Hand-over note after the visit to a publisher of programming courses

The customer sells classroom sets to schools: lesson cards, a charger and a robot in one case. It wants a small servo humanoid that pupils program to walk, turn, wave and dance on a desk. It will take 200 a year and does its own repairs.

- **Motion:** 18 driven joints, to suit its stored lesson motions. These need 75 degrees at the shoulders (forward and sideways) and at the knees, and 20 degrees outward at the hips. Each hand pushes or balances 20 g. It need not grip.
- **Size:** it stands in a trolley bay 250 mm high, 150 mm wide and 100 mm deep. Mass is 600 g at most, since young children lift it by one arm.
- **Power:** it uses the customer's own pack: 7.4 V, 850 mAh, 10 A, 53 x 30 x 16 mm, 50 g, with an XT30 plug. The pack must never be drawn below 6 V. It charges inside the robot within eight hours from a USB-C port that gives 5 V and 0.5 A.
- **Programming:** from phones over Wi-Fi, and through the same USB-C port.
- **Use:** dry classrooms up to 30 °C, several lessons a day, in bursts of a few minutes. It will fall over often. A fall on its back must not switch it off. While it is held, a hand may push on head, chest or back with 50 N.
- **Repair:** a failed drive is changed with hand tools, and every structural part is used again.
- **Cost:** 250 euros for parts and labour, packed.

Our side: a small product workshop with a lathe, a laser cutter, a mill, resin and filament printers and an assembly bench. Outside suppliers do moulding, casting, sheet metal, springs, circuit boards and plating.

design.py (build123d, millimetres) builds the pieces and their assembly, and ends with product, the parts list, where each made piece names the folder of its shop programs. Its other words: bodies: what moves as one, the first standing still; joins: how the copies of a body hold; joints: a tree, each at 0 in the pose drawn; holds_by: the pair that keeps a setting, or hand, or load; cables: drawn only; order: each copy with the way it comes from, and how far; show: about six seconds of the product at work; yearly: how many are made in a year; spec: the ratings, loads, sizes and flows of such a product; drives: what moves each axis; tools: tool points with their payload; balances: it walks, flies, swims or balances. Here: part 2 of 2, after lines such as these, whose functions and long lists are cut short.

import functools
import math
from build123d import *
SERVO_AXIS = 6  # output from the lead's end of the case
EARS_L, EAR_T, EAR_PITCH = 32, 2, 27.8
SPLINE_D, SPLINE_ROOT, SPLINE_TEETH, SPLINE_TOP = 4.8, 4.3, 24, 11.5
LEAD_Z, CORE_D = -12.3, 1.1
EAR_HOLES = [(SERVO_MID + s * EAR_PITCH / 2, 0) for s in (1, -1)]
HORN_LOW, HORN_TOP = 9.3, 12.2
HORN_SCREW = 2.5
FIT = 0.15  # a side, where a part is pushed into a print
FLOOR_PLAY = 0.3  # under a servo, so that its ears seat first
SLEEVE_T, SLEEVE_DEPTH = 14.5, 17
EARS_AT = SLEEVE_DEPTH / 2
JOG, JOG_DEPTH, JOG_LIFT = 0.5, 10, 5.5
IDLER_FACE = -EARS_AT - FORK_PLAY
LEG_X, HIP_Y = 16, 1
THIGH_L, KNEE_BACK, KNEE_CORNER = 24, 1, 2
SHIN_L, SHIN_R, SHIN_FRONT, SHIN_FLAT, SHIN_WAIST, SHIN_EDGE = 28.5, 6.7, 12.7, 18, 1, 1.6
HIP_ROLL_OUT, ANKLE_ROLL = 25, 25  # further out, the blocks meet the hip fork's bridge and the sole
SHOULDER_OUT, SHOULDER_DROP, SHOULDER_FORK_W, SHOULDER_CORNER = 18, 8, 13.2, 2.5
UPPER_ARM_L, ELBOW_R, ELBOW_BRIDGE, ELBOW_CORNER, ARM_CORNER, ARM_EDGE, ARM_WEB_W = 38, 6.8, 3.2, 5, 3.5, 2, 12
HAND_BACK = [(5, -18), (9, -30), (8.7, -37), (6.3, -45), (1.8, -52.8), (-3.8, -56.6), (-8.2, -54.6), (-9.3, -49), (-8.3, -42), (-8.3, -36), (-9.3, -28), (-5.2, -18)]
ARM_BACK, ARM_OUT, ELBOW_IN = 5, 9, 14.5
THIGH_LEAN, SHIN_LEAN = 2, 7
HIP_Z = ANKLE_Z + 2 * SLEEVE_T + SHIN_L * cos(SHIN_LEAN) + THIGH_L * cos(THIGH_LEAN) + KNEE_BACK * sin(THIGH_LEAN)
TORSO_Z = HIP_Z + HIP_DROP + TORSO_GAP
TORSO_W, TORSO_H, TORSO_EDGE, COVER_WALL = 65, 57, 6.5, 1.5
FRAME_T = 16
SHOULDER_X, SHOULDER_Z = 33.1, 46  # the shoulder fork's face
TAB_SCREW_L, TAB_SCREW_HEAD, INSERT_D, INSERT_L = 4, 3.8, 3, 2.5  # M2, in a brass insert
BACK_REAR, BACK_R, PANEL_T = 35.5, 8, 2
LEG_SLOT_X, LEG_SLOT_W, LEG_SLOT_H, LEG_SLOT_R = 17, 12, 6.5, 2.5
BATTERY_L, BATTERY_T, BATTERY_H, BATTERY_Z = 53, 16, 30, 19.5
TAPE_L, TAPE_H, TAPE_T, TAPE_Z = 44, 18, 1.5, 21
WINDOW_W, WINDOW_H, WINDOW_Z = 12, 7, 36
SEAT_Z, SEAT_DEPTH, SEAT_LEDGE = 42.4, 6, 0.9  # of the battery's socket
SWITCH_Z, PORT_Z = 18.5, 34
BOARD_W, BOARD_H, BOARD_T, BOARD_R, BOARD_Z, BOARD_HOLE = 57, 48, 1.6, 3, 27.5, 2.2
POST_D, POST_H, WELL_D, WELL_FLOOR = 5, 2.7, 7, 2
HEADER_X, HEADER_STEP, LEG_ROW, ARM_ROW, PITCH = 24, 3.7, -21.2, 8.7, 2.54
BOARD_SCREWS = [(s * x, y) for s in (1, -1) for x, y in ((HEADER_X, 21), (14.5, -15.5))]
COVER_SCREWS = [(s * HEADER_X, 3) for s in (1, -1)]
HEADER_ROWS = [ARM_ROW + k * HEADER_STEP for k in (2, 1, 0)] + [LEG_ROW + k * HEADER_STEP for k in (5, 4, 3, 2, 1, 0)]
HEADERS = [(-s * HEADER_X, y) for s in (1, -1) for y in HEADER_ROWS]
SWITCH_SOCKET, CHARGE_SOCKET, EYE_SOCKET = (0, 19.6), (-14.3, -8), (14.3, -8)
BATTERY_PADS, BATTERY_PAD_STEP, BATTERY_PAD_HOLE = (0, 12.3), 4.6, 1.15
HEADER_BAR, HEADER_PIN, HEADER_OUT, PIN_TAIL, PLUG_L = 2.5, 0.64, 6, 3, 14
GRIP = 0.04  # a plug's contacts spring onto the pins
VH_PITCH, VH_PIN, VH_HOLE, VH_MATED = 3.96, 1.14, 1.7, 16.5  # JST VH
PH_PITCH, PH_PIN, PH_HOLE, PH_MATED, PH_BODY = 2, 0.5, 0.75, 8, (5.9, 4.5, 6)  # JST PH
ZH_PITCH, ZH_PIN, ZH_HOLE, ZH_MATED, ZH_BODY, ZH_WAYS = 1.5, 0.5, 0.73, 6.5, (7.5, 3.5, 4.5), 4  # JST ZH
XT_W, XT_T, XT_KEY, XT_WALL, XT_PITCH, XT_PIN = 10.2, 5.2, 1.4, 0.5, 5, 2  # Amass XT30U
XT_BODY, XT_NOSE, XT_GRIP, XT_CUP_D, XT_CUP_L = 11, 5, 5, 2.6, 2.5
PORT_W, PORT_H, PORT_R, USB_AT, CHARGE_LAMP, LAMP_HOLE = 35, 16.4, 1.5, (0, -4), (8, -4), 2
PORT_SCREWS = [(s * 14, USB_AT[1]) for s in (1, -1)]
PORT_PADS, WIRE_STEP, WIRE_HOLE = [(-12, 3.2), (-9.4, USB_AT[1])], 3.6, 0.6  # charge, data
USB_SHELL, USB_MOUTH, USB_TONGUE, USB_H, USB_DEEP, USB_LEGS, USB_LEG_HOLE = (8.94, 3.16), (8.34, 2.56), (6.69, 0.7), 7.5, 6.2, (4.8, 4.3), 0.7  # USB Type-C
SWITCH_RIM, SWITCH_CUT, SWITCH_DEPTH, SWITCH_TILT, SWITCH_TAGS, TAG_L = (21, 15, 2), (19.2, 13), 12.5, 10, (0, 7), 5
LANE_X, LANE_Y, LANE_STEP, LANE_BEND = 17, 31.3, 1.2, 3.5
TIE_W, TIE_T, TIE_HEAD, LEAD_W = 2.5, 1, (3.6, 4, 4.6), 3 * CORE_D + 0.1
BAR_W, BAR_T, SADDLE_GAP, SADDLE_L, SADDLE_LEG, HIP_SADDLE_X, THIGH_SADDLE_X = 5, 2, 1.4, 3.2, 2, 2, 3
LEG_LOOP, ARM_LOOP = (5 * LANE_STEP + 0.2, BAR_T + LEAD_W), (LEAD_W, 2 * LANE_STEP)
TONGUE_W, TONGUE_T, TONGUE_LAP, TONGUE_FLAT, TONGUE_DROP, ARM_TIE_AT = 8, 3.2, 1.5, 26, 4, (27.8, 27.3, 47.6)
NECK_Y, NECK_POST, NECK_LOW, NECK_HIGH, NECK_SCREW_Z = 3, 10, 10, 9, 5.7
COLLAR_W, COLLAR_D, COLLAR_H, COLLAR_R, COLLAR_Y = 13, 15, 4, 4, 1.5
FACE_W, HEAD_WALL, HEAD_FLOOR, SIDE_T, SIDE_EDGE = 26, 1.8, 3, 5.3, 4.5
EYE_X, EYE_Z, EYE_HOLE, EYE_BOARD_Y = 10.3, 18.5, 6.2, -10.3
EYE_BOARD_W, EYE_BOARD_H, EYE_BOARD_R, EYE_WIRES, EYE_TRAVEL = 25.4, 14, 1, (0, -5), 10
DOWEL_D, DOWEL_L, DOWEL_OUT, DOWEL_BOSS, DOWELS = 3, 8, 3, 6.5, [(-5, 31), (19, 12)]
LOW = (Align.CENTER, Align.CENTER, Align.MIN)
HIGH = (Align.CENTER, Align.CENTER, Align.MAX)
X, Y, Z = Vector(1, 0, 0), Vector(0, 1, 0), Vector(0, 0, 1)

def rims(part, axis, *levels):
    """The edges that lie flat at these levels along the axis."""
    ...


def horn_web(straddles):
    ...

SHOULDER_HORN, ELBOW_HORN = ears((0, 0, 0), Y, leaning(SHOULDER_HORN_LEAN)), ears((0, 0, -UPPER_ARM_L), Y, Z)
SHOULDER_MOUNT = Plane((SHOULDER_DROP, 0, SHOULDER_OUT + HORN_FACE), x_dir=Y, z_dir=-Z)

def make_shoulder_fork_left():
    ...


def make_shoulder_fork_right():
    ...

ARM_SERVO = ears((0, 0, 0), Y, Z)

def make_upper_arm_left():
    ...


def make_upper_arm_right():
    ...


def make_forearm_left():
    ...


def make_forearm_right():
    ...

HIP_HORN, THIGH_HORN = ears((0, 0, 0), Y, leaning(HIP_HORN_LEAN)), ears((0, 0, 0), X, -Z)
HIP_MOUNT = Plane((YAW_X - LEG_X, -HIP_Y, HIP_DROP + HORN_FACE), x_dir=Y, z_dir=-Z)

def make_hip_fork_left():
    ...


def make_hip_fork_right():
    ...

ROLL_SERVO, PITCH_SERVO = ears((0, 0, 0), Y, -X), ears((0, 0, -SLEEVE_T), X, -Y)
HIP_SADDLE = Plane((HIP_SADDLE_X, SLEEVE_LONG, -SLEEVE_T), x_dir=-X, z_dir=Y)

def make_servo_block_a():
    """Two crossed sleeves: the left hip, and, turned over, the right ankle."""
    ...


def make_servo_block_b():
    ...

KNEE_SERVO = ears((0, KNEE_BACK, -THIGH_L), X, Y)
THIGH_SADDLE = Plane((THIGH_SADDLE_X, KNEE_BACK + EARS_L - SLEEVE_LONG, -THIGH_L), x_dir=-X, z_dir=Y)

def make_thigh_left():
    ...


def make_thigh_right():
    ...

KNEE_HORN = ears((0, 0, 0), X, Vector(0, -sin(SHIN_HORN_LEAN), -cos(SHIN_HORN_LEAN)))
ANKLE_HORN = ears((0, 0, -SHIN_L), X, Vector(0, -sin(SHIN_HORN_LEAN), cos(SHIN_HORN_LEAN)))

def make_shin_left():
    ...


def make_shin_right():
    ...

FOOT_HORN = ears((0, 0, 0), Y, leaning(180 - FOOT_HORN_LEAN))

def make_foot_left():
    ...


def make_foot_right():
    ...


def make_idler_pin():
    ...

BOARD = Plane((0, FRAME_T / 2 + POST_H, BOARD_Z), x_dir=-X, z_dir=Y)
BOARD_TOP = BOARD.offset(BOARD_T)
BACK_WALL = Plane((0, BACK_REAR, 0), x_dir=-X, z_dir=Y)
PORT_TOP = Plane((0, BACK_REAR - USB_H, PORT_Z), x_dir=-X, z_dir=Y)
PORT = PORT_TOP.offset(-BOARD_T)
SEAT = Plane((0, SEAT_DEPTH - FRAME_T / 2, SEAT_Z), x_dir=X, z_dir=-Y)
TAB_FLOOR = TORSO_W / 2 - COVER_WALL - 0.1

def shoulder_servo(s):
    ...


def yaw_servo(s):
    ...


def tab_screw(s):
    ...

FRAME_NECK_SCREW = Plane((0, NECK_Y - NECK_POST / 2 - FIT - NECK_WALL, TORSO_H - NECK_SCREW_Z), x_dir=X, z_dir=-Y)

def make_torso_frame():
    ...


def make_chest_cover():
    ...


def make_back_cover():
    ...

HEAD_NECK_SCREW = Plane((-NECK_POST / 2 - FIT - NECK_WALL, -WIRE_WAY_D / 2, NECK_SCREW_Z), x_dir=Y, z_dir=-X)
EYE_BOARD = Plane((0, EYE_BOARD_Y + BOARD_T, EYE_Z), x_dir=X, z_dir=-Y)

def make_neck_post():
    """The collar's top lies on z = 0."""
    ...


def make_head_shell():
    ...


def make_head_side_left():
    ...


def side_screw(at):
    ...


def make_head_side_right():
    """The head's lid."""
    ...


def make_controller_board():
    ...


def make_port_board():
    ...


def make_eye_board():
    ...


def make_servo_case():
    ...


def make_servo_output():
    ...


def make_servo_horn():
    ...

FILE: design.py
def make_tapping_screw(length):
    """2 mm, pan head with a cross recess."""
    with BuildPart() as part:
        with BuildSketch(Plane.XZ):
            with BuildLine():
                Polyline((1.9, 0.9), (1.9, 0), (1, 0), (1, 1.6 - length), (0.2, -length), (0, -length), (0, 1.66), (1.1, 1.66))
                RadiusArc((1.1, 1.66), (1.9, 0.9), 1.2)
            make_face()
        revolve(axis=Axis.Z)
        with Locations((0, 0, 1.66)):
            for turn in (0, 90):
                Box(2, 0.5, 1, rotation=(0, 0, turn), align=HIGH, mode=Mode.SUBTRACT)
    return part.part


def make_tab_screw():
    """ISO 7046, M2 x 4."""
    head = TAB_SCREW_HEAD / 2
    with BuildPart() as part:
        with BuildSketch(Plane.XZ):
            Polygon((0, 0), (0, -TAB_SCREW_L), (0.8, -TAB_SCREW_L), (1, 0.2 - TAB_SCREW_L), (1, 1 - head), (head, 0), align=None)
        revolve(axis=Axis.Z)
        for turn in (0, 90):
            Box(2, 0.5, 0.7, rotation=(0, 0, turn), align=HIGH, mode=Mode.SUBTRACT)
    return part.part


def make_insert():
    with BuildPart() as part:
        Cylinder(INSERT_D / 2, INSERT_L, align=HIGH)
        Hole(1)
    return part.part


def make_horn_screw():
    """ISO 7380, M2.5 x 5."""
    with BuildPart() as part:
        with BuildSketch(Plane.XZ):
            with BuildLine():
                Polyline((2.35, 0.2), (2.35, 0), (1.25, 0), (1.25, -4.7), (0.95, -5), (0, -5), (0, 1.4), (0.95, 1.4))
                RadiusArc((0.95, 1.4), (2.35, 0.2), 2.6)
            make_face()
        revolve(axis=Axis.Z)
        with BuildSketch(Plane.XY.offset(1.4)):
            RegularPolygon(0.75, 6, major_radius=False)
        extrude(amount=-0.9, mode=Mode.SUBTRACT)
    return part.part


def make_dowel():
    with BuildPart() as part:
        Cylinder(DOWEL_D / 2, DOWEL_L, align=LOW)
        chamfer(rims(part, Z, 0, DOWEL_L), 0.3)
    return part.part


def make_eye_lamp():
    with BuildPart() as part:
        with BuildSketch(Plane.XZ):
            with BuildLine():
                Polyline((0, 8.6), (0, 0), (2.9, 0), (2.9, 1), (2.5, 1), (2.5, 6.1))
                RadiusArc((2.5, 6.1), (0, 8.6), -2.5)
            make_face()
        revolve(axis=Axis.Z)
        with GridLocations(PITCH, 0, 2, 1):
            Box(0.5, 0.5, 4, align=HIGH)
    return part.part


def make_servo_header():
    with BuildPart() as part:
        Box(3 * PITCH, PITCH, HEADER_BAR, align=LOW)
        with Locations((0, 0, -PIN_TAIL)), GridLocations(PITCH, 0, 3, 1):
            Box(HEADER_PIN, HEADER_PIN, PIN_TAIL + HEADER_BAR + HEADER_OUT, align=LOW)
    return part.part


def make_servo_plug():
    """Three ways. Turned round on its header it does no harm, since 5 V lies in the middle."""
    with BuildPart() as part:
        with Locations((0, 0, HEADER_BAR)):
            Box(3 * PITCH + 0.2, PITCH, PLUG_L, align=LOW)
            chamfer(part.edges().filter_by(Axis.Z).group_by(Axis.Y)[-1], 0.6)
            with GridLocations(PITCH, 0, 3, 1):
                Box(HEADER_PIN - GRIP, HEADER_PIN - GRIP, HEADER_OUT + 0.5, align=LOW, mode=Mode.SUBTRACT)
        with Locations((0, 0, HEADER_BAR + PLUG_L)), GridLocations(PITCH, 0, 3, 1):
            Box(1.8, 1.8, 3, align=HIGH, mode=Mode.SUBTRACT)
    return part.part


def make_power_socket():
    """JST VH, two ways, with the wall that the plug's latch grips."""
    with BuildPart() as part:
        with Locations((0, -0.9, 0)):
            Box(2 * VH_PITCH, 7.8, 3.2, align=LOW)
        with Locations((0, 2.9, 0)):
            Box(5, 1.4, 9.4, align=LOW)
        with Locations((0, 0, -3.3)), GridLocations(VH_PITCH, 0, 2, 1):
            Box(VH_PIN, VH_PIN, 14.2, align=LOW)
    return part.part


def make_power_plug():
    with BuildPart() as part:
        with Locations((0, -1.2, 3.2)):
            Box(2 * VH_PITCH, 6.6, VH_MATED - 3.2, align=LOW)
        with Locations((0, 3.3, VH_MATED - 4)):  # latch
            Box(4, 2.8, 1.5, align=LOW)
            with Locations((0, 0.9, 0)):
                Box(4, 1, 6, align=HIGH)
        with GridLocations(VH_PITCH, 0, 2, 1):
            Box(VH_PIN - GRIP, VH_PIN - GRIP, 11.5, align=LOW, mode=Mode.SUBTRACT)
        with Locations((0, 0, VH_MATED)), GridLocations(VH_PITCH, 0, 2, 1):
            Box(3, 3.6, 3, align=HIGH, mode=Mode.SUBTRACT)
    return part.part


def make_shrouded_socket(pitch, pin, shroud, ways=2):
    """JST PH or ZH, with a slot for the plug's key."""
    length, width, height = shroud
    with BuildPart() as part:
        with Locations((0, -0.5, 0)):
            Box(length, width, height, align=LOW)
            with Locations((0, 0, 1.5)):
                Box(length - 1, width - 1, height, align=LOW, mode=Mode.SUBTRACT)
                Box(1.2, width, height, align=(Align.CENTER, Align.MIN, Align.MIN), mode=Mode.SUBTRACT)
        with Locations((0, 0, -3.3)), GridLocations(pitch, 0, ways, 1):
            Box(pin, pin, height + 2.3, align=LOW)
    return part.part


def make_keyed_plug(pitch, pin, shroud, mated, ways=2):
    length, width, height = shroud
    with BuildPart() as part:
        with Locations((0, -0.5, 1.5)):
            Box(length - 1.1, width - 1.1, mated - 1.5, align=LOW)
            Box(1, width / 2, mated - 1.5, align=(Align.CENTER, Align.MIN, Align.MIN))
        with GridLocations(pitch, 0, ways, 1):
            Box(pin - GRIP, pin - GRIP, height - 0.5, align=LOW, mode=Mode.SUBTRACT)
        with Locations((0, 0, mated)), GridLocations(pitch, 0, ways, 1):
            Box(0.7 * pitch, 0.7 * pitch, 1.5, align=HIGH, mode=Mode.SUBTRACT)
    return part.part


def xt_outline(inset=0.0):
    """Keyed by two cut corners at the minus pole."""
    with BuildSketch() as outline:
        Rectangle(XT_W - 2 * inset, XT_T - 2 * inset)
        chamfer(outline.vertices().group_by(Axis.X)[-1], XT_KEY - inset / 2)
    return outline.sketch


def make_battery_socket():
    """XT30U-M: two pins in a shroud, with solder cups behind."""
    with BuildPart() as part:
        extrude(xt_outline(), amount=XT_BODY)
        with BuildSketch(Plane.XY.offset(XT_BODY)):
            add(xt_outline(XT_WALL))
            with GridLocations(XT_PITCH, 0, 2, 1):
                Circle(XT_PIN / 2, mode=Mode.SUBTRACT)
        extrude(amount=-XT_NOSE - FLOOR_PLAY, mode=Mode.SUBTRACT)
        with GridLocations(XT_PITCH, 0, 2, 1):
            Cylinder(XT_CUP_D / 2, XT_CUP_L, align=HIGH)
    return part.part


def make_battery_plug():
    """XT30U-F, where it sits on its socket. Its nose is snug in the shroud; it has no latch, and is pulled by its ribbed sides."""
    with BuildPart() as part:
        with BuildSketch(Plane.XY.offset(XT_BODY)):
            add(xt_outline())
        extrude(amount=XT_GRIP)
        with BuildSketch(Plane.XY.offset(XT_BODY)):
            add(xt_outline(XT_WALL - GRIP / 2))
            with GridLocations(XT_PITCH, 0, 2, 1):  # the pins are slit and spring to this size
                Circle(XT_PIN / 2, mode=Mode.SUBTRACT)
        extrude(amount=-XT_NOSE)
        with Locations(*[(0, 0, XT_BODY + k * XT_GRIP / 4) for k in (1, 2, 3)]), GridLocations(XT_W, 0, 2, 1):
            Box(0.6, XT_T, 0.5, mode=Mode.SUBTRACT)
        with Locations((0, 0, XT_BODY + XT_GRIP)), GridLocations(XT_PITCH, 0, 2, 1):
            Cylinder(XT_CUP_D / 2, XT_CUP_L, align=LOW)
    return part.part


def make_switch_housing():
    (length, width), rim = SWITCH_CUT, SWITCH_RIM[2]
    with BuildPart() as part:
        Box(*SWITCH_RIM, align=LOW)
        fillet(part.edges().filter_by(Axis.Z), 1)
        chamfer(rims(part, Z, rim), 0.5)
        Box(length - 0.3, width - 0.3, SWITCH_DEPTH, align=HIGH)
        with BuildSketch(Plane.XZ):  # snap wedges
            end = length / 2 - 0.2
            Polygon((end, -PANEL_T + 0.3), (end, -8), (end + 0.7, -PANEL_T - 0.8), align=None)
            mirror(about=Plane.YZ)
        extrude(amount=3, both=True)
        with Locations((0, 0, -4.6)):  # well for the rocker
            Box(length - 2.3, width - 1.7, SWITCH_DEPTH, align=LOW, mode=Mode.SUBTRACT)
        with Locations(Location((0, 0, rim / 2), (90, 0, 0))):
            Cylinder(0.65, width - 0.8, mode=Mode.SUBTRACT)
        with Locations(*[(x, 0, -SWITCH_DEPTH) for x in SWITCH_TAGS]):
            Box(0.8, 4.8, TAG_L, align=HIGH)
    return part.part


def make_switch_rocker():
    (length, width), pivot = SWITCH_CUT, SWITCH_RIM[2] / 2
    r = length / 2 - 1.3
    dip, lip = pivot + 0.3, pivot + 0.3 + r * math.tan(math.radians(SWITCH_TILT))
    with BuildPart() as part:
        with BuildSketch(Plane.XZ):
            with Locations(Location((0, pivot), SWITCH_TILT)):
                Circle(r)
                Polygon((0, dip), (-r, lip), (-r, -2), (r, -2), (r, lip), align=None, mode=Mode.INTERSECT)
        extrude(amount=width / 2 - 1, both=True)
        with Locations(Location((0, 0, pivot), (90, 0, 0))):
            Cylinder(0.6, width - 0.9)
    return part.part


def make_charge_socket():
    """USB Type-C, upright, on four legs that go through the board."""
    with BuildPart() as part:
        with BuildSketch():
            SlotOverall(*USB_SHELL)
        extrude(amount=USB_H)
        with BuildSketch(Plane.XY.offset(USB_H)):
            SlotOverall(*USB_MOUTH)
        extrude(amount=-USB_DEEP, mode=Mode.SUBTRACT)
        Box(*USB_TONGUE, USB_H - 1.5, align=LOW)
        with GridLocations(USB_LEGS[0], 0, 2, 1):
            Box(0.5, USB_LEGS[1] + 0.3, 0.8, align=LOW)
        with GridLocations(*USB_LEGS, 2, 2):
            Box(0.5, 0.3, BOARD_T + 0.3, align=HIGH)
    return part.part


def make_battery():
    with BuildPart() as part:
        Box(BATTERY_L, BATTERY_T, BATTERY_H)
        fillet(part.edges(), 2)
    return part.part


def make_cable_tie(loop):
    """Drawn tight, its tail cut off. The leads run along z."""
    with BuildPart() as part:
        with BuildSketch():
            RectangleRounded(loop[0] + 2 * TIE_T, loop[1] + 2 * TIE_T, TIE_T + 0.6)
            RectangleRounded(*loop, 0.6, mode=Mode.SUBTRACT)
        extrude(amount=TIE_W / 2, both=True)
        with Locations(((loop[0] + TIE_T) / 2, 0, 0)):
            Box(*TIE_HEAD, align=(Align.MIN, Align.CENTER, Align.CENTER))
    return part.part


def make_battery_tape():
    with BuildPart() as part:
        Box(TAPE_L, TAPE_T, TAPE_H)
    return part.part


# ---------------------------------------------------------------- where the links stand

SIDES = {1: "left", -1: "right"}
TORSO = Pos(0, 0, TORSO_Z)
HEAD = TORSO * Pos(0, NECK_Y, TORSO_H + COLLAR_H)


@functools.cache
def links(s):
    """The place of each link on side s."""
    swing = TORSO * Pos(s * SHOULDER_X, 0, SHOULDER_Z) * Rot(ARM_BACK, 0, 0) * Pos(s * SHOULDER_OUT, 0, -SHOULDER_DROP)
    upper = swing * Rot(0, -s * ARM_OUT, 0)
    hip = Pos(s * LEG_X, HIP_Y, HIP_Z)
    thigh = hip * Pos(0, 0, -SLEEVE_T) * Rot(-THIGH_LEAN, 0, 0)
    shin = thigh * Pos(0, KNEE_BACK, -THIGH_L) * Rot(THIGH_LEAN - SHIN_LEAN, 0, 0)
    foot = shin * Pos(0, 0, -SHIN_L) * Rot(SHIN_LEAN, 0, 0) * Pos(0, 0, -SLEEVE_T)
    return {"torso": TORSO, "swing": swing, "shoulder": swing * Rot(0, -s * 90, 0), "upper arm": upper, "forearm": upper * Pos(0, 0, -UPPER_ARM_L) * Rot(0, s * ELBOW_IN, 0),
            "hip fork": hip, "hip": hip, "thigh": thigh, "shin": shin, "ankle": foot * Rot(0, 180, 0), "foot": foot}


def handed(plane, s):
    """A plane of a left piece, on side s."""
    flip = lambda v: Vector(s * v.X, v.Y, v.Z)
    return Plane(flip(plane.origin), x_dir=flip(plane.x_dir), z_dir=flip(plane.z_dir))


class Axle:
    """One driven joint: its servo sits in one link and its horn in the next."""

    def __init__(self, s, name, parent, child, holder, servo, horn, axis, travel):
        self.side, self.parent, self.child, self.holder = s, parent, child, holder
        self.driven = parent if holder == child else child
        self.name, self.travel = f"{SIDES[s]} {name}", travel
        self.case = Plane(links(s)[holder] * handed(servo, -s if holder == "ankle" else s).location)
        self.horn = Plane(links(s)[self.driven] * handed(horn, s).location)
        self.axis = self.case.z_dir * axis * (1 if s > 0 else -1)
        self.straddles = holder != "torso"


AXLES = [Axle(s, *row) for s in SIDES for row in (
    ("shoulder pitch", "torso", "shoulder", "torso", shoulder_servo(1), SHOULDER_MOUNT, -1, (ARM_BACK - 85, ARM_BACK + 85)),  # + forward
    ("shoulder roll", "shoulder", "upper arm", "upper arm", ARM_SERVO, SHOULDER_HORN, -1, (-ARM_OUT, 90 - ARM_OUT)),  # + outward
    ("elbow", "upper arm", "forearm", "forearm", ARM_SERVO, ELBOW_HORN, 1, (-30 - ELBOW_IN, 60 - ELBOW_IN)),  # + inward
    ("hip yaw", "torso", "hip fork", "torso", yaw_servo(1), HIP_MOUNT, -1, (-15, 45)),  # + toes out
    ("hip roll", "hip fork", "hip", "hip", ROLL_SERVO, HIP_HORN, -1, (-15, HIP_ROLL_OUT)),  # + outward
    ("hip pitch", "hip", "thigh", "hip", PITCH_SERVO, THIGH_HORN, -1, (-30 - THIGH_LEAN, 70 - THIGH_LEAN)),  # + forward
    ("knee", "thigh", "shin", "thigh", KNEE_SERVO, KNEE_HORN, 1, (0, 90 + SHIN_LEAN - THIGH_LEAN)),  # + bent
    ("ankle pitch", "shin", "ankle", "ankle", PITCH_SERVO, ANKLE_HORN, -1, (SHIN_LEAN - 45, SHIN_LEAN + 45)),  # + toes up
    ("ankle roll", "ankle", "foot", "ankle", ROLL_SERVO, FOOT_HORN, -1, (-ANKLE_ROLL, ANKLE_ROLL)))]  # + outer edge up
FORKED = [a for a in AXLES if a.straddles]


def on(place, plane, at=(0, 0), turn=0):
    """A point of a piece's plane, as a place in the robot."""
    return place * plane.location * Location(at, turn)


HEADER_PLACES = [on(TORSO, BOARD_TOP, at, 180 * (at[0] > 0)) for at in HEADERS]
POWER_PLACE, CHARGE_PLACE, EYE_PLACE = (on(TORSO, BOARD_TOP, at) for at in (SWITCH_SOCKET, CHARGE_SOCKET, EYE_SOCKET))
SWITCH, BATTERY_PLACE = on(TORSO, BACK_WALL, (0, SWITCH_Z)), on(TORSO, SEAT, turn=180)
# The middle of the leads where they are tied, on the left side
TIED = {"thigh": THIGH_SADDLE.origin + Y * (SADDLE_GAP + BAR_T + LEAD_W / 2), "hip": HIP_SADDLE.origin + Y * (SADDLE_GAP + BAR_T + LEAD_W / 2),
        "torso": Vector(LEG_SLOT_X, LANE_Y, TIE_W / 2 + FIT - TONGUE_DROP)}
LEG_TIES = [(link, s) for s in SIDES for link in TIED]
BATTERY = TORSO * Pos(0, -FRAME_T / 2 - TAPE_T - BATTERY_T / 2, BATTERY_Z)
LEFT, RIGHT = links(1), links(-1)

if __name__ == "__main__":
    block_a, block_b, pin, dowel, lamp = make_servo_block_a(), make_servo_block_b(), make_idler_pin(), make_dowel(), make_eye_lamp()
    case, output, horn, header, plug = make_servo_case(), make_servo_output(), make_servo_horn(), make_servo_header(), make_servo_plug()
    screw, long_screw, tab_screw_, horn_screw = make_tapping_screw(6), make_tapping_screw(8), make_tab_screw(), make_horn_screw()
    insert, leg_tie, arm_tie = make_insert(), make_cable_tie(LEG_LOOP), make_cable_tie(ARM_LOOP)
    assembly = Compound(children=[
        TORSO * make_torso_frame(),  # Torso frame-1
        TORSO * make_chest_cover(),  # Chest cover-1
        TORSO * make_back_cover(),  # Back cover-1
        HEAD * make_neck_post(),  # Neck post-1
        HEAD * make_head_shell(),  # Head shell-1
        HEAD * Pos(FACE_W / 2) * make_head_side_left(),  # Head side left-1
        HEAD * Pos(-FACE_W / 2) * make_head_side_right(),  # Head side right-1
        *[on(HEAD, Plane.YZ.offset(FACE_W / 2 + DOWEL_OUT - DOWEL_L), at) * dowel for at in DOWELS],  # Dowel
        *[on(HEAD * Pos(-FACE_W / 2), side_screw(at)) * long_screw for at in DOWELS],  # Head screw
        on(HEAD, EYE_BOARD) * make_eye_board(),  # Eye board-1
        *[on(HEAD, EYE_BOARD.offset(BOARD_T), (s * EYE_X, 0), 90) * lamp for s in SIDES],  # Eye lamp
        LEFT["shoulder"] * make_shoulder_fork_left(),  # Shoulder fork left-1
        RIGHT["shoulder"] * make_shoulder_fork_right(),  # Shoulder fork right-1
        LEFT["upper arm"] * make_upper_arm_left(),  # Upper arm left-1
        RIGHT["upper arm"] * make_upper_arm_right(),  # Upper arm right-1
        LEFT["forearm"] * make_forearm_left(),  # Forearm left-1
        RIGHT["forearm"] * make_forearm_right(),  # Forearm right-1
        LEFT["hip fork"] * make_hip_fork_left(),  # Hip fork left-1
        RIGHT["hip fork"] * make_hip_fork_right(),  # Hip fork right-1
        LEFT["hip"] * block_a,  # Servo block A-1
        RIGHT["hip"] * block_b,  # Servo block B-1
        LEFT["thigh"] * make_thigh_left(),  # Thigh left-1
        RIGHT["thigh"] * make_thigh_right(),  # Thigh right-1
        LEFT["shin"] * make_shin_left(),  # Shin left-1
        RIGHT["shin"] * make_shin_right(),  # Shin right-1
        LEFT["ankle"] * block_b,  # Servo block B-2
        RIGHT["ankle"] * block_a,  # Servo block A-2
        LEFT["foot"] * make_foot_left(),  # Foot left-1
        RIGHT["foot"] * make_foot_right(),  # Foot right-1
        *[a.case.location * case for a in AXLES],  # Servo case
        *[a.horn.location * output for a in AXLES],  # Servo output
        *[a.horn.location * horn for a in AXLES],  # Servo horn
        *[a.horn.offset(HORN_TOP + horn_web(a.straddles)).location * horn_screw for a in AXLES],  # Horn screw
        *[a.horn.offset(IDLER_FACE - EARS_AT).location * pin for a in FORKED],  # Idler pin
        *[a.case.offset(EAR_T).location * Pos(at) * screw for a in AXLES for at in EAR_HOLES],  # Ear screw
        on(TORSO, BOARD) * make_controller_board(),  # Controller board-1
        *[on(TORSO, BOARD_TOP, at) * screw for at in BOARD_SCREWS],  # Board screw
        on(HEAD, EYE_BOARD) * Rot(180, 0, 0) * screw,  # Board screw-5
        on(TORSO, FRAME_NECK_SCREW) * screw,  # Neck screw-1
        on(HEAD, HEAD_NECK_SCREW) * screw,  # Neck screw-2
        *[on(TORSO, BOARD_TOP.offset(WELL_FLOOR), at) * long_screw for at in COVER_SCREWS],  # Cover screw
        *[on(TORSO, tab_screw(s)) * tab_screw_ for s in SIDES],  # Tab screw
        *[on(TORSO, tab_screw(s).offset(TAB_FLOOR - TORSO_W / 2)) * insert for s in SIDES],  # Insert
        *[place * header for place in HEADER_PLACES],  # Servo header
        *[place * plug for place in HEADER_PLACES],  # Servo plug
        POWER_PLACE * make_power_socket(),  # Power socket-1
        POWER_PLACE * make_power_plug(),  # Power plug-1
        BATTERY_PLACE * make_battery_socket(),  # Battery socket-1
        BATTERY_PLACE * make_battery_plug(),  # Battery plug-1
        CHARGE_PLACE * make_shrouded_socket(ZH_PITCH, ZH_PIN, ZH_BODY, ZH_WAYS),  # Charge header-1
        CHARGE_PLACE * make_keyed_plug(ZH_PITCH, ZH_PIN, ZH_BODY, ZH_MATED, ZH_WAYS),  # Charge plug-1
        EYE_PLACE * make_shrouded_socket(PH_PITCH, PH_PIN, PH_BODY),  # Signal socket-1
        EYE_PLACE * make_keyed_plug(PH_PITCH, PH_PIN, PH_BODY, PH_MATED),  # Signal plug-1
        SWITCH * make_switch_housing(),  # Switch housing-1
        SWITCH * make_switch_rocker(),  # Switch rocker-1
        on(TORSO, PORT) * make_port_board(),  # Port board-1
        on(TORSO, PORT_TOP, USB_AT) * make_charge_socket(),  # Charge socket-1
        *[on(TORSO, PORT, at) * Rot(180, 0, 0) * screw for at in PORT_SCREWS],  # Port screw
        BATTERY * make_battery(),  # Battery-1
        TORSO * Pos(0, -(FRAME_T + TAPE_T) / 2, TAPE_Z) * make_battery_tape(),  # Battery tape-1
        *[links(s)[link] * handed(Plane(TIED[link] - Y * BAR_T / 2, x_dir=X, z_dir=Z), s).location * leg_tie for link, s in LEG_TIES],  # Cable tie
        *[on(TORSO, handed(Plane(ARM_TIE_AT, x_dir=-Y, z_dir=X), s)) * arm_tie for s in SIDES],  # Arm tie
    ])


# ---------------------------------------------------------------- the product

def printed(colour, *names):
    return {name: {"folder": name.lower().replace(" ", "_"), "material": "ABS", "finish": f"{colour} plastic"} for name in names}


def pairs(*names):
    return [f"{name} {side}" for name in names for side in SIDES.values()]


SERVO = "hobby servo micro 12 g, metal gears, 23 x 11.5 x 24, 0.18 N m at 4.8 V, 0.5 A stalled"
ROCKER = "rectangular rocker switch 21 x 15, cut-out 19.2 x 13, 1-pole, 10 A, solder tags"
TIE = {"bought": "nylon cable tie 2.5 x 100, cut short", "material": "pa66", "finish": "black plastic", "grams": 0.1}
PIECES = {
    **printed("white", "Torso frame", "Chest cover", "Back cover", "Neck post", "Head shell", "Servo block A", "Servo block B", *pairs("Upper arm", "Forearm", "Thigh", "Foot")),
    **printed("black", *pairs("Head side", "Shoulder fork", "Hip fork", "Shin")),
    "Idler pin": {"folder": "idler_pin", "material": "acetal (POM)", "finish": "white plastic"},
    "Controller board": {"folder": "controller_board", "material": "FR4", "finish": "green plastic"},
    "Port board": {"folder": "port_board", "material": "FR4", "finish": "green plastic"},
    "Eye board": {"folder": "eye_board", "material": "FR4", "finish": "green plastic"},
    "Servo case": {"bought": SERVO, "material": "pa6, glass-filled", "finish": "black plastic", "grams": 11.4},
    "Servo output": {"bought": SERVO, "material": "brass", "finish": "brass", "grams": 0.6,
                     "threads": [{"male": False, "d": HORN_SCREW, "pitch": 0.45, "from": [0, 0, SPLINE_TOP], "to": [0, 0, SPLINE_TOP - 4.5]}]},
    "Servo horn": {"bought": "servo horn, single arm 13 mm, for a 4.8 mm spline of 24 teeth", "material": "pom", "finish": "white plastic", "grams": 0.2},
    "Horn screw": {"bought": "ISO7380 M2.5x5 with nylon patch", "finish": "stainless steel"},
    "Ear screw": {"bought": "TAPPING 2x6"},
    "Board screw": {"bought": "TAPPING 2x6"},
    "Port screw": {"bought": "TAPPING 2x6"},
    "Neck screw": {"bought": "TAPPING 2x6"},
    "Cover screw": {"bought": "TAPPING 2x8"},
    "Head screw": {"bought": "TAPPING 2x8", "finish": "blackened steel"},
    "Tab screw": {"bought": "countersunk screw ISO 7046 M2 x 4", "material": "steel", "finish": "nickel", "grams": 0.1,
                  "threads": [{"male": True, "d": 2, "pitch": 0.4, "from": [0, 0, -1], "to": [0, 0, -TAB_SCREW_L]}]},
    "Insert": {"bought": "INSERT M2x2.5"},
    "Dowel": {"bought": "ISO2338 3x8"},
    "Eye lamp": {"bought": "LED 5", "finish": "#0b6b3a plastic"},
    "Servo header": {"bought": "pin header 1x3, 2.54 mm pitch, straight, 3 A", "material": "pbt and brass", "finish": "black plastic", "grams": 0.18},
    "Servo plug": {"bought": "servo plug, 3 ways, 2.54 mm pitch, crimped on the servo's lead, which is cut to length, 3 A", "material": "pa6", "finish": "black plastic", "grams": 1.2},
    "Power socket": {"bought": "JST VH board connector B2P-VH, 10 A", "material": "pa6 and brass", "finish": "white plastic", "grams": 0.6},
    "Power plug": {"bought": "JST VH plug VHR-2N, 10 A", "material": "pa6", "finish": "white plastic", "grams": 0.8},
    "Battery socket": {"bought": "battery connector Amass XT30U-M, 15 A", "material": "pa6 and brass", "finish": "yellow plastic", "grams": 0.8},
    "Battery plug": {"bought": "battery connector Amass XT30U-F, 15 A", "material": "pa6 and brass", "finish": "yellow plastic", "grams": 0.9},
    "Charge header": {"bought": "JST ZH board connector B4B-ZR, 1 A", "material": "pa6 and brass", "finish": "white plastic", "grams": 0.15},
    "Charge plug": {"bought": "JST ZH plug ZHR-4, 1 A", "material": "pa6", "finish": "white plastic", "grams": 0.1},
    "Signal socket": {"bought": "JST PH board connector B2B-PH-K, 2 A", "material": "pa6 and brass", "finish": "white plastic", "grams": 0.15},
    "Signal plug": {"bought": "JST PH plug PHR-2, 2 A", "material": "pa6", "finish": "white plastic", "grams": 0.1},
    "Switch housing": {"bought": ROCKER, "material": "pa66", "finish": "black plastic", "grams": 3},
    "Switch rocker": {"bought": ROCKER, "material": "pa66", "finish": "black plastic", "grams": 1},
    "Charge socket": {"bought": "USB-C board socket, upright, 16 contacts, 7.5 high, 5 V 3 A", "material": "stainless steel and lcp", "finish": "nickel", "grams": 0.6},
    "Battery": {"bought": "lithium polymer battery pack 2S, 7.4 V 850 mAh, 10 A, with protection and balancing board and thermistor", "material": "foil pouch cells in shrink sleeve", "finish": "blue plastic", "grams": 50},
    "Battery tape": {"bought": "self-adhesive hook-and-loop tape, low profile, both halves, 44 x 18 x 1.5", "material": "pa6", "finish": "black plastic", "grams": 0.5},
    "Cable tie": TIE,
    "Arm tie": TIE,
}


def vec(v):
    return [round(c, 4) for c in Vector(v)]


def body(link, s):
    return link if link == "torso" else f"{SIDES[s]} {link}"


def print_of(link, s):
    """The printed piece of a link."""
    named = {"torso": "Torso frame-1", "hip": f"Servo block {'AB'[s < 0]}-1", "ankle": f"Servo block {'BA'[s < 0]}-2"}
    return named.get(link) or f"{link.replace('shoulder', 'shoulder fork').capitalize()} {SIDES[s]}-1"


def part_of(axle, name):
    return f"{name}-{(FORKED if name == 'Idler pin' else AXLES).index(axle) + 1}"


def ear_screws(axle):
    return [f"Ear screw-{2 * AXLES.index(axle) + k}" for k in (1, 2)]


def several(name, count):
    return [f"{name}-{k + 1}" for k in range(count)]


BODIES = {"torso": []}

for a in AXLES:
    BODIES.setdefault(body(a.child, a.side), [print_of(a.child, a.side)])
    BODIES[body(a.holder, a.side)] += [part_of(a, "Servo case"), *ear_screws(a)]
    BODIES[body(a.driven, a.side)] += [part_of(a, name) for name in ("Servo output", "Servo horn", "Horn screw")] + ([part_of(a, "Idler pin")] if a.straddles else [])
TIES = dict(zip(several("Cable tie", len(LEG_TIES)), LEG_TIES))
for copy, tied_to in TIES.items():
    BODIES[body(*tied_to)].append(copy)
BODIES["torso"].insert(0, "Torso frame-1")
BODIES["rocker"] = ["Switch rocker-1"]


def put(copies, way=None, travel=None):
    step = {"put": [copies] if isinstance(copies, str) else copies}
    return step if way is None else {**step, "from": vec(way), "travel": travel}


def fit_servo(a):
    out = a.case.z_dir
    servo = {"put": [part_of(a, "Servo case"), part_of(a, "Servo output")], "path": [vec(out * JOG_LIFT), vec(-a.case.x_dir * JOG), vec(out * 25)]}
    return [servo, put(ear_screws(a), out, 15), put(part_of(a, "Servo horn"), out, 8)]


def close_joint(a):
    pin = [put(part_of(a, "Idler pin"), -a.case.z_dir, 10)] if a.straddles else []
    return pin + [put(part_of(a, "Horn screw"), a.case.z_dir, 8)]


def limb_steps(s):
    """Arm and leg are built aside. Each horn slides into its fork along its own arm, then pin and screw close the joint."""
    _, _, elbow, _, _, hip_pitch, knee, ankle_pitch, ankle_roll = (a for a in AXLES if a.side == s)
    side, slide = SIDES[s], 35
    loaded = [{"group": f"{side} {link} unit", "steps": [put(print_of(link, s))] + [step for a in AXLES if (a.side, a.holder) == (s, link) for step in fit_servo(a)]}
              for link in ("forearm", "upper arm", "ankle", "thigh", "hip")]
    arm = [put(f"@{side} upper arm unit"), put(f"@{side} forearm unit", -elbow.horn.x_dir, slide), *close_joint(elbow)]
    leg = [put(print_of("foot", s)), put(f"@{side} ankle unit", -ankle_roll.horn.x_dir, slide), *close_joint(ankle_roll),
           put(print_of("shin", s), ankle_pitch.horn.x_dir, slide), *close_joint(ankle_pitch),
           put(f"@{side} thigh unit", -knee.horn.x_dir, slide), *close_joint(knee),
           put(f"@{side} hip unit", -hip_pitch.horn.x_dir, slide), *close_joint(hip_pitch)]
    return [*loaded, {"group": f"{side} arm", "steps": arm}, {"group": f"{side} leg", "steps": leg}]


def mount_steps(s):
    pitch, roll, _, yaw, hip_roll = [a for a in AXLES if a.side == s][:5]
    return [put(print_of("shoulder", s), pitch.case.z_dir, 15), *close_joint(pitch), put(print_of("hip fork", s), yaw.case.z_dir, 15), *close_joint(yaw),
            {"put": [f"@{SIDES[s]} leg"], "path": [vec(-hip_roll.horn.x_dir * 17), [0, 0, -20]]}, *close_joint(hip_roll),
            put(f"@{SIDES[s]} arm", -roll.horn.x_dir, 35), *close_joint(roll)]


ORDER = [
    *limb_steps(1), *limb_steps(-1),
    {"group": "eyes", "steps": [put("Eye board-1"), put(several("Eye lamp", 2), -Y, 10)]},
    {"group": "head", "steps": [
        put("Head shell-1"), put(several("Dowel", 2), X, 10), put("Head side left-1", X, 10),
        {"put": ["@eyes"], "path": [[0, EYE_TRAVEL, 0], [-35, 0, 0]]}, put("Board screw-5", Y, 45), put("Neck post-1", -Z, 15), put("Neck screw-2", -X, 20),
        put("Head side right-1", -X, 10), put(several("Head screw", 2), -X, 15)]},
    {"group": "controller", "steps": [
        put("Controller board-1"), put([*several("Servo header", len(HEADERS)), "Charge header-1", "Signal socket-1", "Power socket-1"], Y, 10)]},
    {"group": "port", "steps": [put("Port board-1"), put("Charge socket-1", Y, 10)]},
    {"group": "back", "steps": [
        put("Back cover-1"), put(["Switch housing-1", "Switch rocker-1"], Y, 25), put("@port", -Y, 30), put(several("Port screw", 2), -Y, 30)]},
    put("Torso frame-1"), put("Insert-1", X, 7), put("Insert-2", -X, 7), *[step for a in AXLES if not a.straddles for step in fit_servo(a)],
    *mount_steps(1), *mount_steps(-1),
    put("@head", Z, 20), put("Neck screw-1", -Y, 15),
    {"put": ["Battery socket-1"], "path": [[0, 0, WINDOW_Z - SEAT_Z], [0, 25, 0]]},  # it is on the controller's wires, and goes in ahead of it
    put("@controller", Y, 25), put(several("Board screw", 4), Y, 15),
    put([*several("Servo plug", len(HEADERS)), "Charge plug-1", "Signal plug-1", "Power plug-1"], Y, 15),
    {"put": [*TIES, *several("Arm tie", 2)], "in_place": "tied"},  # with each joint bent as far as it goes
    put("@back", Y, 35), put(several("Cover screw", 2), Y, 35),
    put("Battery tape-1", -Y, 10), put("Battery-1", -Y, 20), put("Battery plug-1", -Y, 15),
    put("Chest cover-1", -Y, 35), put("Tab screw-1", X, 7), put("Tab screw-2", -X, 7),
]

SOCKETS = [*several("Servo header", len(HEADERS)), "Power socket-1", "Charge header-1", "Signal socket-1"]
PLUGS = [*several("Servo plug", len(HEADERS)), "Power plug-1", "Charge plug-1", "Signal plug-1"]
JOINS = [
    *[[part_of(a, "Idler pin"), print_of(a.driven, a.side), "press"] for a in FORKED],  # kept in by its barb
    *[[copy, "Torso frame-1", "press"] for copy in several("Insert", 2)],  # pressed in hot, so that the plastic fills the knurl
    *[[copy, piece, "glue"] for copy in several("Dowel", 2) for piece in ("Head shell-1", "Head side left-1")],
    *[[copy, "Eye board-1", "solder"] for copy in several("Eye lamp", 2)],
    *[[copy, "Controller board-1", "solder"] for copy in SOCKETS],
    *[[plug, socket, "press"] for plug, socket in zip(PLUGS, SOCKETS)],  # sprung contacts hold them, and the switch's plug latches too; all unplug by hand
    ["Battery socket-1", "Torso frame-1", "glue"],  # a dab of hot melt keeps it in its seat
    ["Battery plug-1", "Battery socket-1", "press"], ["Charge socket-1", "Port board-1", "solder"],
    *[[copy, print_of(*tied_to), "tie"] for copy, tied_to in TIES.items()],
    ["Switch housing-1", "Back cover-1", "snap"], ["Battery tape-1", "Torso frame-1", "glue"],
    ["Battery-1", "Battery tape-1", "glue"],  # the loop half is stuck to the battery and peels off the hook half
]


# Supply rails
#   VBAT  battery, 7.4 V, 10 A: Battery plug-1 > red and black wires > 10 A fuse > Power plug-1 > main switch > both converters. The switch cuts every drive.
#   5V_L  converter U3, 5 V, 5 A: the nine left servos, 0.5 A each when stalled, on Servo header-1 to -9
#   5V_R  converter U4, 5 V, 5 A: the nine right servos, on Servo header-10 to -18
#   3V3   regulator U5 from 5V_R, 3.3 V, 0.6 A: Wi-Fi module U1, pulse driver U2 and USB serial bridge U6
#   VBUS  Charge socket-1, 5 V, 0.5 A: the port board's step-up charger and its lamp
#   CHG   that charger, 0.22 A and then 8.4 V until the cells are full: Charge plug-1 > 0.5 A resettable fuse > battery, ahead of the switch.
#         Nothing flows back to the socket. Its two data lines pass a TVS array beside it, and go through the same plug to U6, which resets U1 and loads its program.
# U1 reads VBAT, and at 6.9 V blinks the eyes and crouches. Whatever the program does, monitor U7 stops both converters under 6.4 V, until VBAT is over 7.1 V.
# Each servo has its own H-bridge and potentiometer, and one flat lead: brown ground, red 5 V, orange pulses.
# U2 pulses sixteen of them and U1 the two shoulder pitch servos. U1 also switches the eyes, 8 mA from 3V3 through Signal plug-1.
CORES = ("#5a2a16 plastic", "#c0201a plastic", "#f08a10 plastic")
POWER_WIRE, SIGNAL_WIRE = 1.6, 1
PLUG_TOP = BOARD_TOP.origin.Y + HEADER_BAR + PLUG_L

# The left side's ways, from the servo on: link, a point in its coordinates, and the way that the flat lead lies there.
# A leg's leads end here under their first tie, and go on side by side through BIGHTS. The bights pay out when the limb swings.
WAYS = {
    "shoulder pitch": [("torso", (9.9, 2.2, 53.1), X), ("torso", (9.9, 5, 53.2), X), ("torso", (9.9, 9, 53.2), X), ("torso", (12.5, 21, 53), X), ("torso", (16, 29, 51), X + Y)],
    "shoulder roll": [("upper arm", (0, -3.8, 11), X), ("swing", (-6, -2.5, 15.3), Y), ("swing", (-12, 5, 15.8), X), ("swing", (-12, 17, 15.8), X), ("swing", (-11, 29, 14.5), X),
                      ("torso", (43, 37, 50), X), ("torso", (47, 36, 43), X + Y), ("torso", (44, 30.5, 43), Y), ("torso", (37, 28.5, 47.6), Y),
                      ("torso", (31, 27.5, 48.2), Y), ("torso", (26.5, 27.2, 48.2), Y), ("torso", (21, 26.5, 48.2), Y), ("torso", (16.3, 28, 47), Y)],
    "elbow": [("forearm", (-1.5, -3.8, 9.5), X), ("forearm", (-6.5, -3.8, 11.2), Y), ("upper arm", (-10, 1, -27.5), Z), ("upper arm", (-12, 15, -30), Z), ("upper arm", (-14, 27, -45), X),
              ("upper arm", (-15, 35, -41), X), ("torso", (39, 35, 22), X), ("torso", (36.5, 29.5, 32), Y), ("torso", (35.5, 28, 43), Y), ("torso", (31, 27.5, 47), Y),
              ("torso", (26.5, 27.1, 47), Y), ("torso", (20, 24.5, 47), Y), ("torso", (14.9, 26.5, 46), Y), ("torso", (14.6, 30.3, 43.5), Y)],
    "hip yaw": [("torso", (28.8, 2.2, 22.2), Z), ("torso", (28.9, 5, 22.2), Z), ("torso", (29.1, 9, 22.2), Z), ("torso", (29.7, 14, 22.5), Z), ("torso", (29.6, 27, 24.5), Z), ("torso", (27.5, 31.5, 24.8), Z)],
    "hip roll": [("hip", (-10, -3.8, 0), Z), ("hip", (-12.8, 1, -2), Z), ("hip", (-12, 11, -9), Z), ("hip", (-10.5, 20, -18), Z - X), ("hip", (-5.5, 26, -22), Y)],
    "hip pitch": [("hip", (-4, -7.1, -16.7), X), ("hip", (-4, -6.5, -21), X), ("hip", (-4, -2, -22.6), X), ("hip", (-3.5, 6, -23.2), X), ("hip", (-2, 18, -23.2), X), ("hip", (0, 24.5, -22.3), X + Y)],
    "knee": [("thigh", (-4, 12, -24), Z), ("thigh", (-4.6, 16, -27.5), Y - Z * 0.5 + X * 0.1), ("thigh", (-1.5, 16.8, -31.5), Y)],
    "ankle pitch": [("foot", (-4, -7.1, 16.7), X), ("foot", (-4, -6.7, 21), X), ("foot", (-4.5, -3.5, 25.5), X), ("shin", (-5, 6, -18), X), ("shin", (-3, 16, -16), X + Y), ("thigh", (2.5, 17, -33.5), Y)],
    "ankle roll": [("foot", (-10, -3.8, 0), Z), ("foot", (-12.8, 1, 0), Z), ("foot", (-12.5, 12, 1.5), Z), ("foot", (-11.5, 21, 10), Y), ("foot", (-9, 23, 22), Y),
                   ("shin", (-1, 23, -15), Y), ("thigh", (4.4, 18, -34), Y)],
}
# The middle line of the leads above each tie, and the way in which they lie side by side there
BIGHTS = {"thigh": [("thigh", (7.5, 18.5, -16), -Z), ("thigh", (16, 22, -18), -Z), ("hip", (22, 27, -28.5), X), ("hip", (16, 30, -23.5), Z), ("hip", (8, 28, -23), Z + X * 0.4)],
          "hip": [("hip", (9, 30.5, -6), X - Z * 1.2), ("hip", (17, 34, 1), X), ("hip", (9, 32, 7.5), X + Z * 1.2)],
          "torso": []}


def run(stations, first, last):
    """A cable's points with their directions, each halfway between the ways from and to its neighbours."""
    points = [p for _, p in stations]
    ways = [first, *((c - b).normalized() + (b - a).normalized() for a, b, c in zip(points, points[1:], points[2:])), last]
    return [(name, p, way.normalized()) for (name, p), way in zip(stations, ways)]


def servo_lead(axle):
    """The three cores of a servo's lead, from its case to its plug."""
    s, row = axle.side, AXLES.index(axle) % len(HEADER_ROWS)
    plug_z = BOARD_Z + HEADER_ROWS[row]
    way = list(WAYS[axle.name.split(" ", 1)[1]])
    if row > 3:  # up the back of the leg from tie to tie, and through the cover's slot
        lane = len(HEADER_ROWS) - 1 - row
        x = LANE_X - LANE_STEP * lane
        for link, bight in list(BIGHTS.items())[lane > 2:]:
            aside = ((1 if link == "thigh" else 2) - lane) * LANE_STEP
            way += [(link, tuple(TIED[link] + X * aside + Z * k * TIE_W), Y) for k in (-1, 1)]
            way += [(at, tuple(Vector(p) + beside.normalized() * aside), Y) for at, p, beside in bight]
        if lane:
            way += [("torso", (x, LANE_Y, plug_z - LANE_BEND + (lane == 1)), Y)]
    elif row < 3:  # down from the shoulder
        x = LANE_X - LANE_STEP * row
        way += [("torso", (x, LANE_Y, plug_z + LANE_BEND), Y)]
    if row != 3:
        way += [("torso", (x + LANE_BEND, LANE_Y, plug_z), Y)]
    way += [("torso", (HEADER_X, PLUG_TOP - 0.5, plug_z), X)]
    stations, flats = [(body(axle.holder, s), axle.case.from_local_coords((SERVO_AXIS - 1, 0, LEAD_Z)))], [axle.case.y_dir]
    for link, (x, y, z), flat in way:
        place = Plane(links(s)[link])
        stations.append((body("shoulder" if link == "swing" else "ankle" if link == "foot" else link, s), place.from_local_coords((s * x, y, z))))
        flats.append(place.from_local_coords((s * flat.X, flat.Y, flat.Z)) - place.origin)
    path, across, before = run(stations, axle.case.x_dir, -Y), [], X * -s
    for (_, _, along), flat in zip(path[::-1], flats[::-1]):
        flat = (flat - along * flat.dot(along)).normalized()
        before = flat * math.copysign(1, flat.dot(before))
        across.insert(0, before * (CORE_D if across else PITCH))  # the cores fan out to the plug's contacts
    return [{"d": CORE_D, "finish": colour, "through": [[name, vec(p + side * (k - 1)), vec(along)] for (name, p, along), side in zip(path, across)]} for k, colour in enumerate(CORES)]


def loom(d, colours, starts, first, way, ends, last):
    """Wires side by side in the torso or head; way holds their middle line, in the torso's coordinates."""
    cables, order = [], sorted(end.X for end in ends)
    for colour, start, end in zip(colours, starts, ends):
        apart = X * (order.index(end.X) - (len(ends) - 1) / 2) * (d + 0.2)
        path = run([("torso", p) for p in (start, *(TORSO.position + Vector(p) + apart for p in way), end)], first, last)
        cables.append({"d": d, "finish": f"{colour} plastic", "through": [[name, vec(p), vec(along)] for name, p, along in path]})
    return cables


def poles(place, pitch, height, ways=2):
    """A connector's contacts, plus first."""
    return [(place * Pos((k - (ways - 1) / 2) * pitch, 0, height)).position for k in range(ways)]


CABLES = [
    *[core for a in AXLES for core in servo_lead(a)],
    *loom(POWER_WIRE, ("red", "black"), [(BATTERY * Pos(x, -1, BATTERY_H / 2)).position for x in (10.5, 8.5)], Z,
          [(9, -17, 43), (7, -18.5, 50), (3, -24, 49.5), (0.5, -25.5, 44.5)], poles(BATTERY_PLACE, XT_PITCH, XT_BODY + XT_GRIP + XT_CUP_L), Y),
    *loom(POWER_WIRE, ("red", "black"), poles(BATTERY_PLACE, XT_PITCH, -XT_CUP_L), Y, [(0, 6, 40.5)], poles(on(TORSO, BOARD, BATTERY_PADS), BATTERY_PAD_STEP, 0), Y),
    # Switch and port board have a fold of wire each, so that the back cover lifts 45 mm and their plugs can be reached
    *loom(POWER_WIRE, ("red", "red"), [(SWITCH * Pos(x, 0, -SWITCH_DEPTH - TAG_L / 2) * Pos(0, 2.4)).position for x in SWITCH_TAGS], Z,
          [(-6, 20, 29.5), (-7.5, 20, 38), (-8, 20.5, 47), (-8, 24, 51.5), (-7.5, 29, 50.5), (-3.5, 32, 48)], poles(POWER_PLACE, VH_PITCH, VH_MATED - 1), -Y),
    *loom(SIGNAL_WIRE, ("red", "black", "green", "white"), [p for at in PORT_PADS for p in poles(on(TORSO, PORT, at, 90), WIRE_STEP, 0)], -Y,
          [(10.5, 22.5, 41.5), (8.5, 23.7, 48), (8, 20.5, 51.5), (8, 17.3, 48), (7.5, 17.5, 34), (8.5, 20.5, 27.5), (13, 23.5, 24), (14.3, 22.5, 20.5)],
          poles(CHARGE_PLACE, ZH_PITCH, ZH_MATED - 0.5, ZH_WAYS), -Y),
    *loom(SIGNAL_WIRE, ("green", "black"), poles(on(HEAD, EYE_BOARD, EYE_WIRES), WIRE_STEP, 0)[::-1], Y,
          [(0, 1, 75), (0, 5.4, 70), (0, 4.7, 60), (0, 4.7, 54.5), (0, 7, 52.5), (-1, 11.5, 52.8), (-8, 15.5, 50), (-12.5, 18, 41), (-13.5, 22, 30), (-14.3, 24.3, 23.5)],
          poles(EYE_PLACE, PH_PITCH, PH_MATED - 0.5), -Y),
]


def both(**angles):
    return {f"{side} {name.replace('_', ' ')}": angle for name, angle in angles.items() for side in SIDES.values()}


def lean_leg(s, angle):
    """The leg on side s leans outward, its sole kept level."""
    return {f"{SIDES[s]} hip roll": angle, f"{SIDES[s]} ankle roll": -angle}


def stride(s):
    """One step of the walk: the weight goes over the other foot, the leg on side s is lifted, and the other arm swings forward."""
    lifted, standing = SIDES[s], SIDES[-s]
    return {**both(hip_pitch=0, knee=0, ankle_pitch=0), **lean_leg(s, SWAY), **lean_leg(-s, -SWAY), f"{lifted} hip pitch": 42, f"{lifted} knee": 62, f"{lifted} ankle pitch": 20,
            f"{lifted} shoulder pitch": -35, f"{standing} shoulder pitch": 50}


def point(s, turn):
    """The lifted leg is turned out, or back again."""
    return {f"{SIDES[s]} hip yaw": turn, **lean_leg(s, SWAY + turn / 3)}


def room_for(axle):
    """What the controller moves aside before a joint takes its whole range."""
    own, other = SIDES[axle.side], SIDES[-axle.side]
    astride = {**both(shoulder_roll=45), f"{other} hip roll": 20}
    first = {"elbow": {f"{own} shoulder roll": 45}, "shoulder roll": {f"{own} elbow": -20}, "hip yaw": astride, "hip roll": astride,
             "knee": {f"{own} hip pitch": 40, f"{own} ankle pitch": 40}}
    return {"after": first[name]} if (name := axle.name.split(" ", 1)[1]) in first else {}


REST, SWAY = {a.name: 0 for a in AXLES}, 10
SHOW = [
    {"light": True, "seconds": 0.3},
    {"move": {**stride(1), **both(shoulder_roll=25)}, "seconds": 0.7},
    {"move": stride(-1), "seconds": 0.8},
    {"move": {**point(-1, 30), **both(shoulder_pitch=0, shoulder_roll=75, elbow=-35)}, "seconds": 0.8},
    {"move": {**point(-1, 0), **both(elbow=35)}, "seconds": 0.6},
    {"move": {**stride(1), **both(shoulder_pitch=80, shoulder_roll=25)}, "seconds": 0.8},
    {"move": {**point(1, 30), **both(shoulder_roll=45, elbow=-20)}, "seconds": 0.7},
    {"move": {**point(1, 0), **both(shoulder_pitch=20, elbow=0)}, "seconds": 0.6},
    {"move": REST, "seconds": 0.7},
]

product = {
    "name": "Coding humanoid with 18 servos",
    "yearly": 200,
    "pieces": PIECES,
    "bodies": BODIES,
    "joins": JOINS,
    "joints": [*[{"name": a.name, "type": "hinge", "on": body(a.parent, a.side), "moves": body(a.child, a.side), "at": vec(a.case.origin), "axis": vec(a.axis), "range": list(a.travel), **room_for(a)}
                 for a in AXLES],
               {"name": "main switch", "type": "hinge", "on": "torso", "moves": "rocker", "at": vec((SWITCH * Pos(0, 0, SWITCH_RIM[2] / 2)).position), "axis": [0, 0, 1],
                "range": [0, 2 * SWITCH_TILT], "holds_by": ["Switch housing-1", "Switch rocker-1"]}],
    "drives": [{"joint": a.name, "by": [part_of(a, "Servo case"), part_of(a, "Servo output")], "rated": 0.09, "peak": 0.18, "speed": 500, "brake": False} for a in AXLES],  # rated: half of stall
    "tools": [{"on": print_of("forearm", s), "at": vec((links(s)["forearm"] * Pos(s * HAND_BACK[5][0], 0, HAND_BACK[5][1])).position), "payload_kg": 0.02}
              for s in SIDES],
    "balances": True,  # it walks open loop on wide soles, with no sensor
    "cables": CABLES,
    "order": ORDER,
    "show": SHOW,
    "spec": {"grams": 475, "volts": 7.4,
             "loads": [{"on": copy, "newtons": 50, "way": vec(way)} for copy, way in (("Head shell-1", Y), ("Chest cover-1", Y), ("Back cover-1", -Y))]},  # a hand's push
}
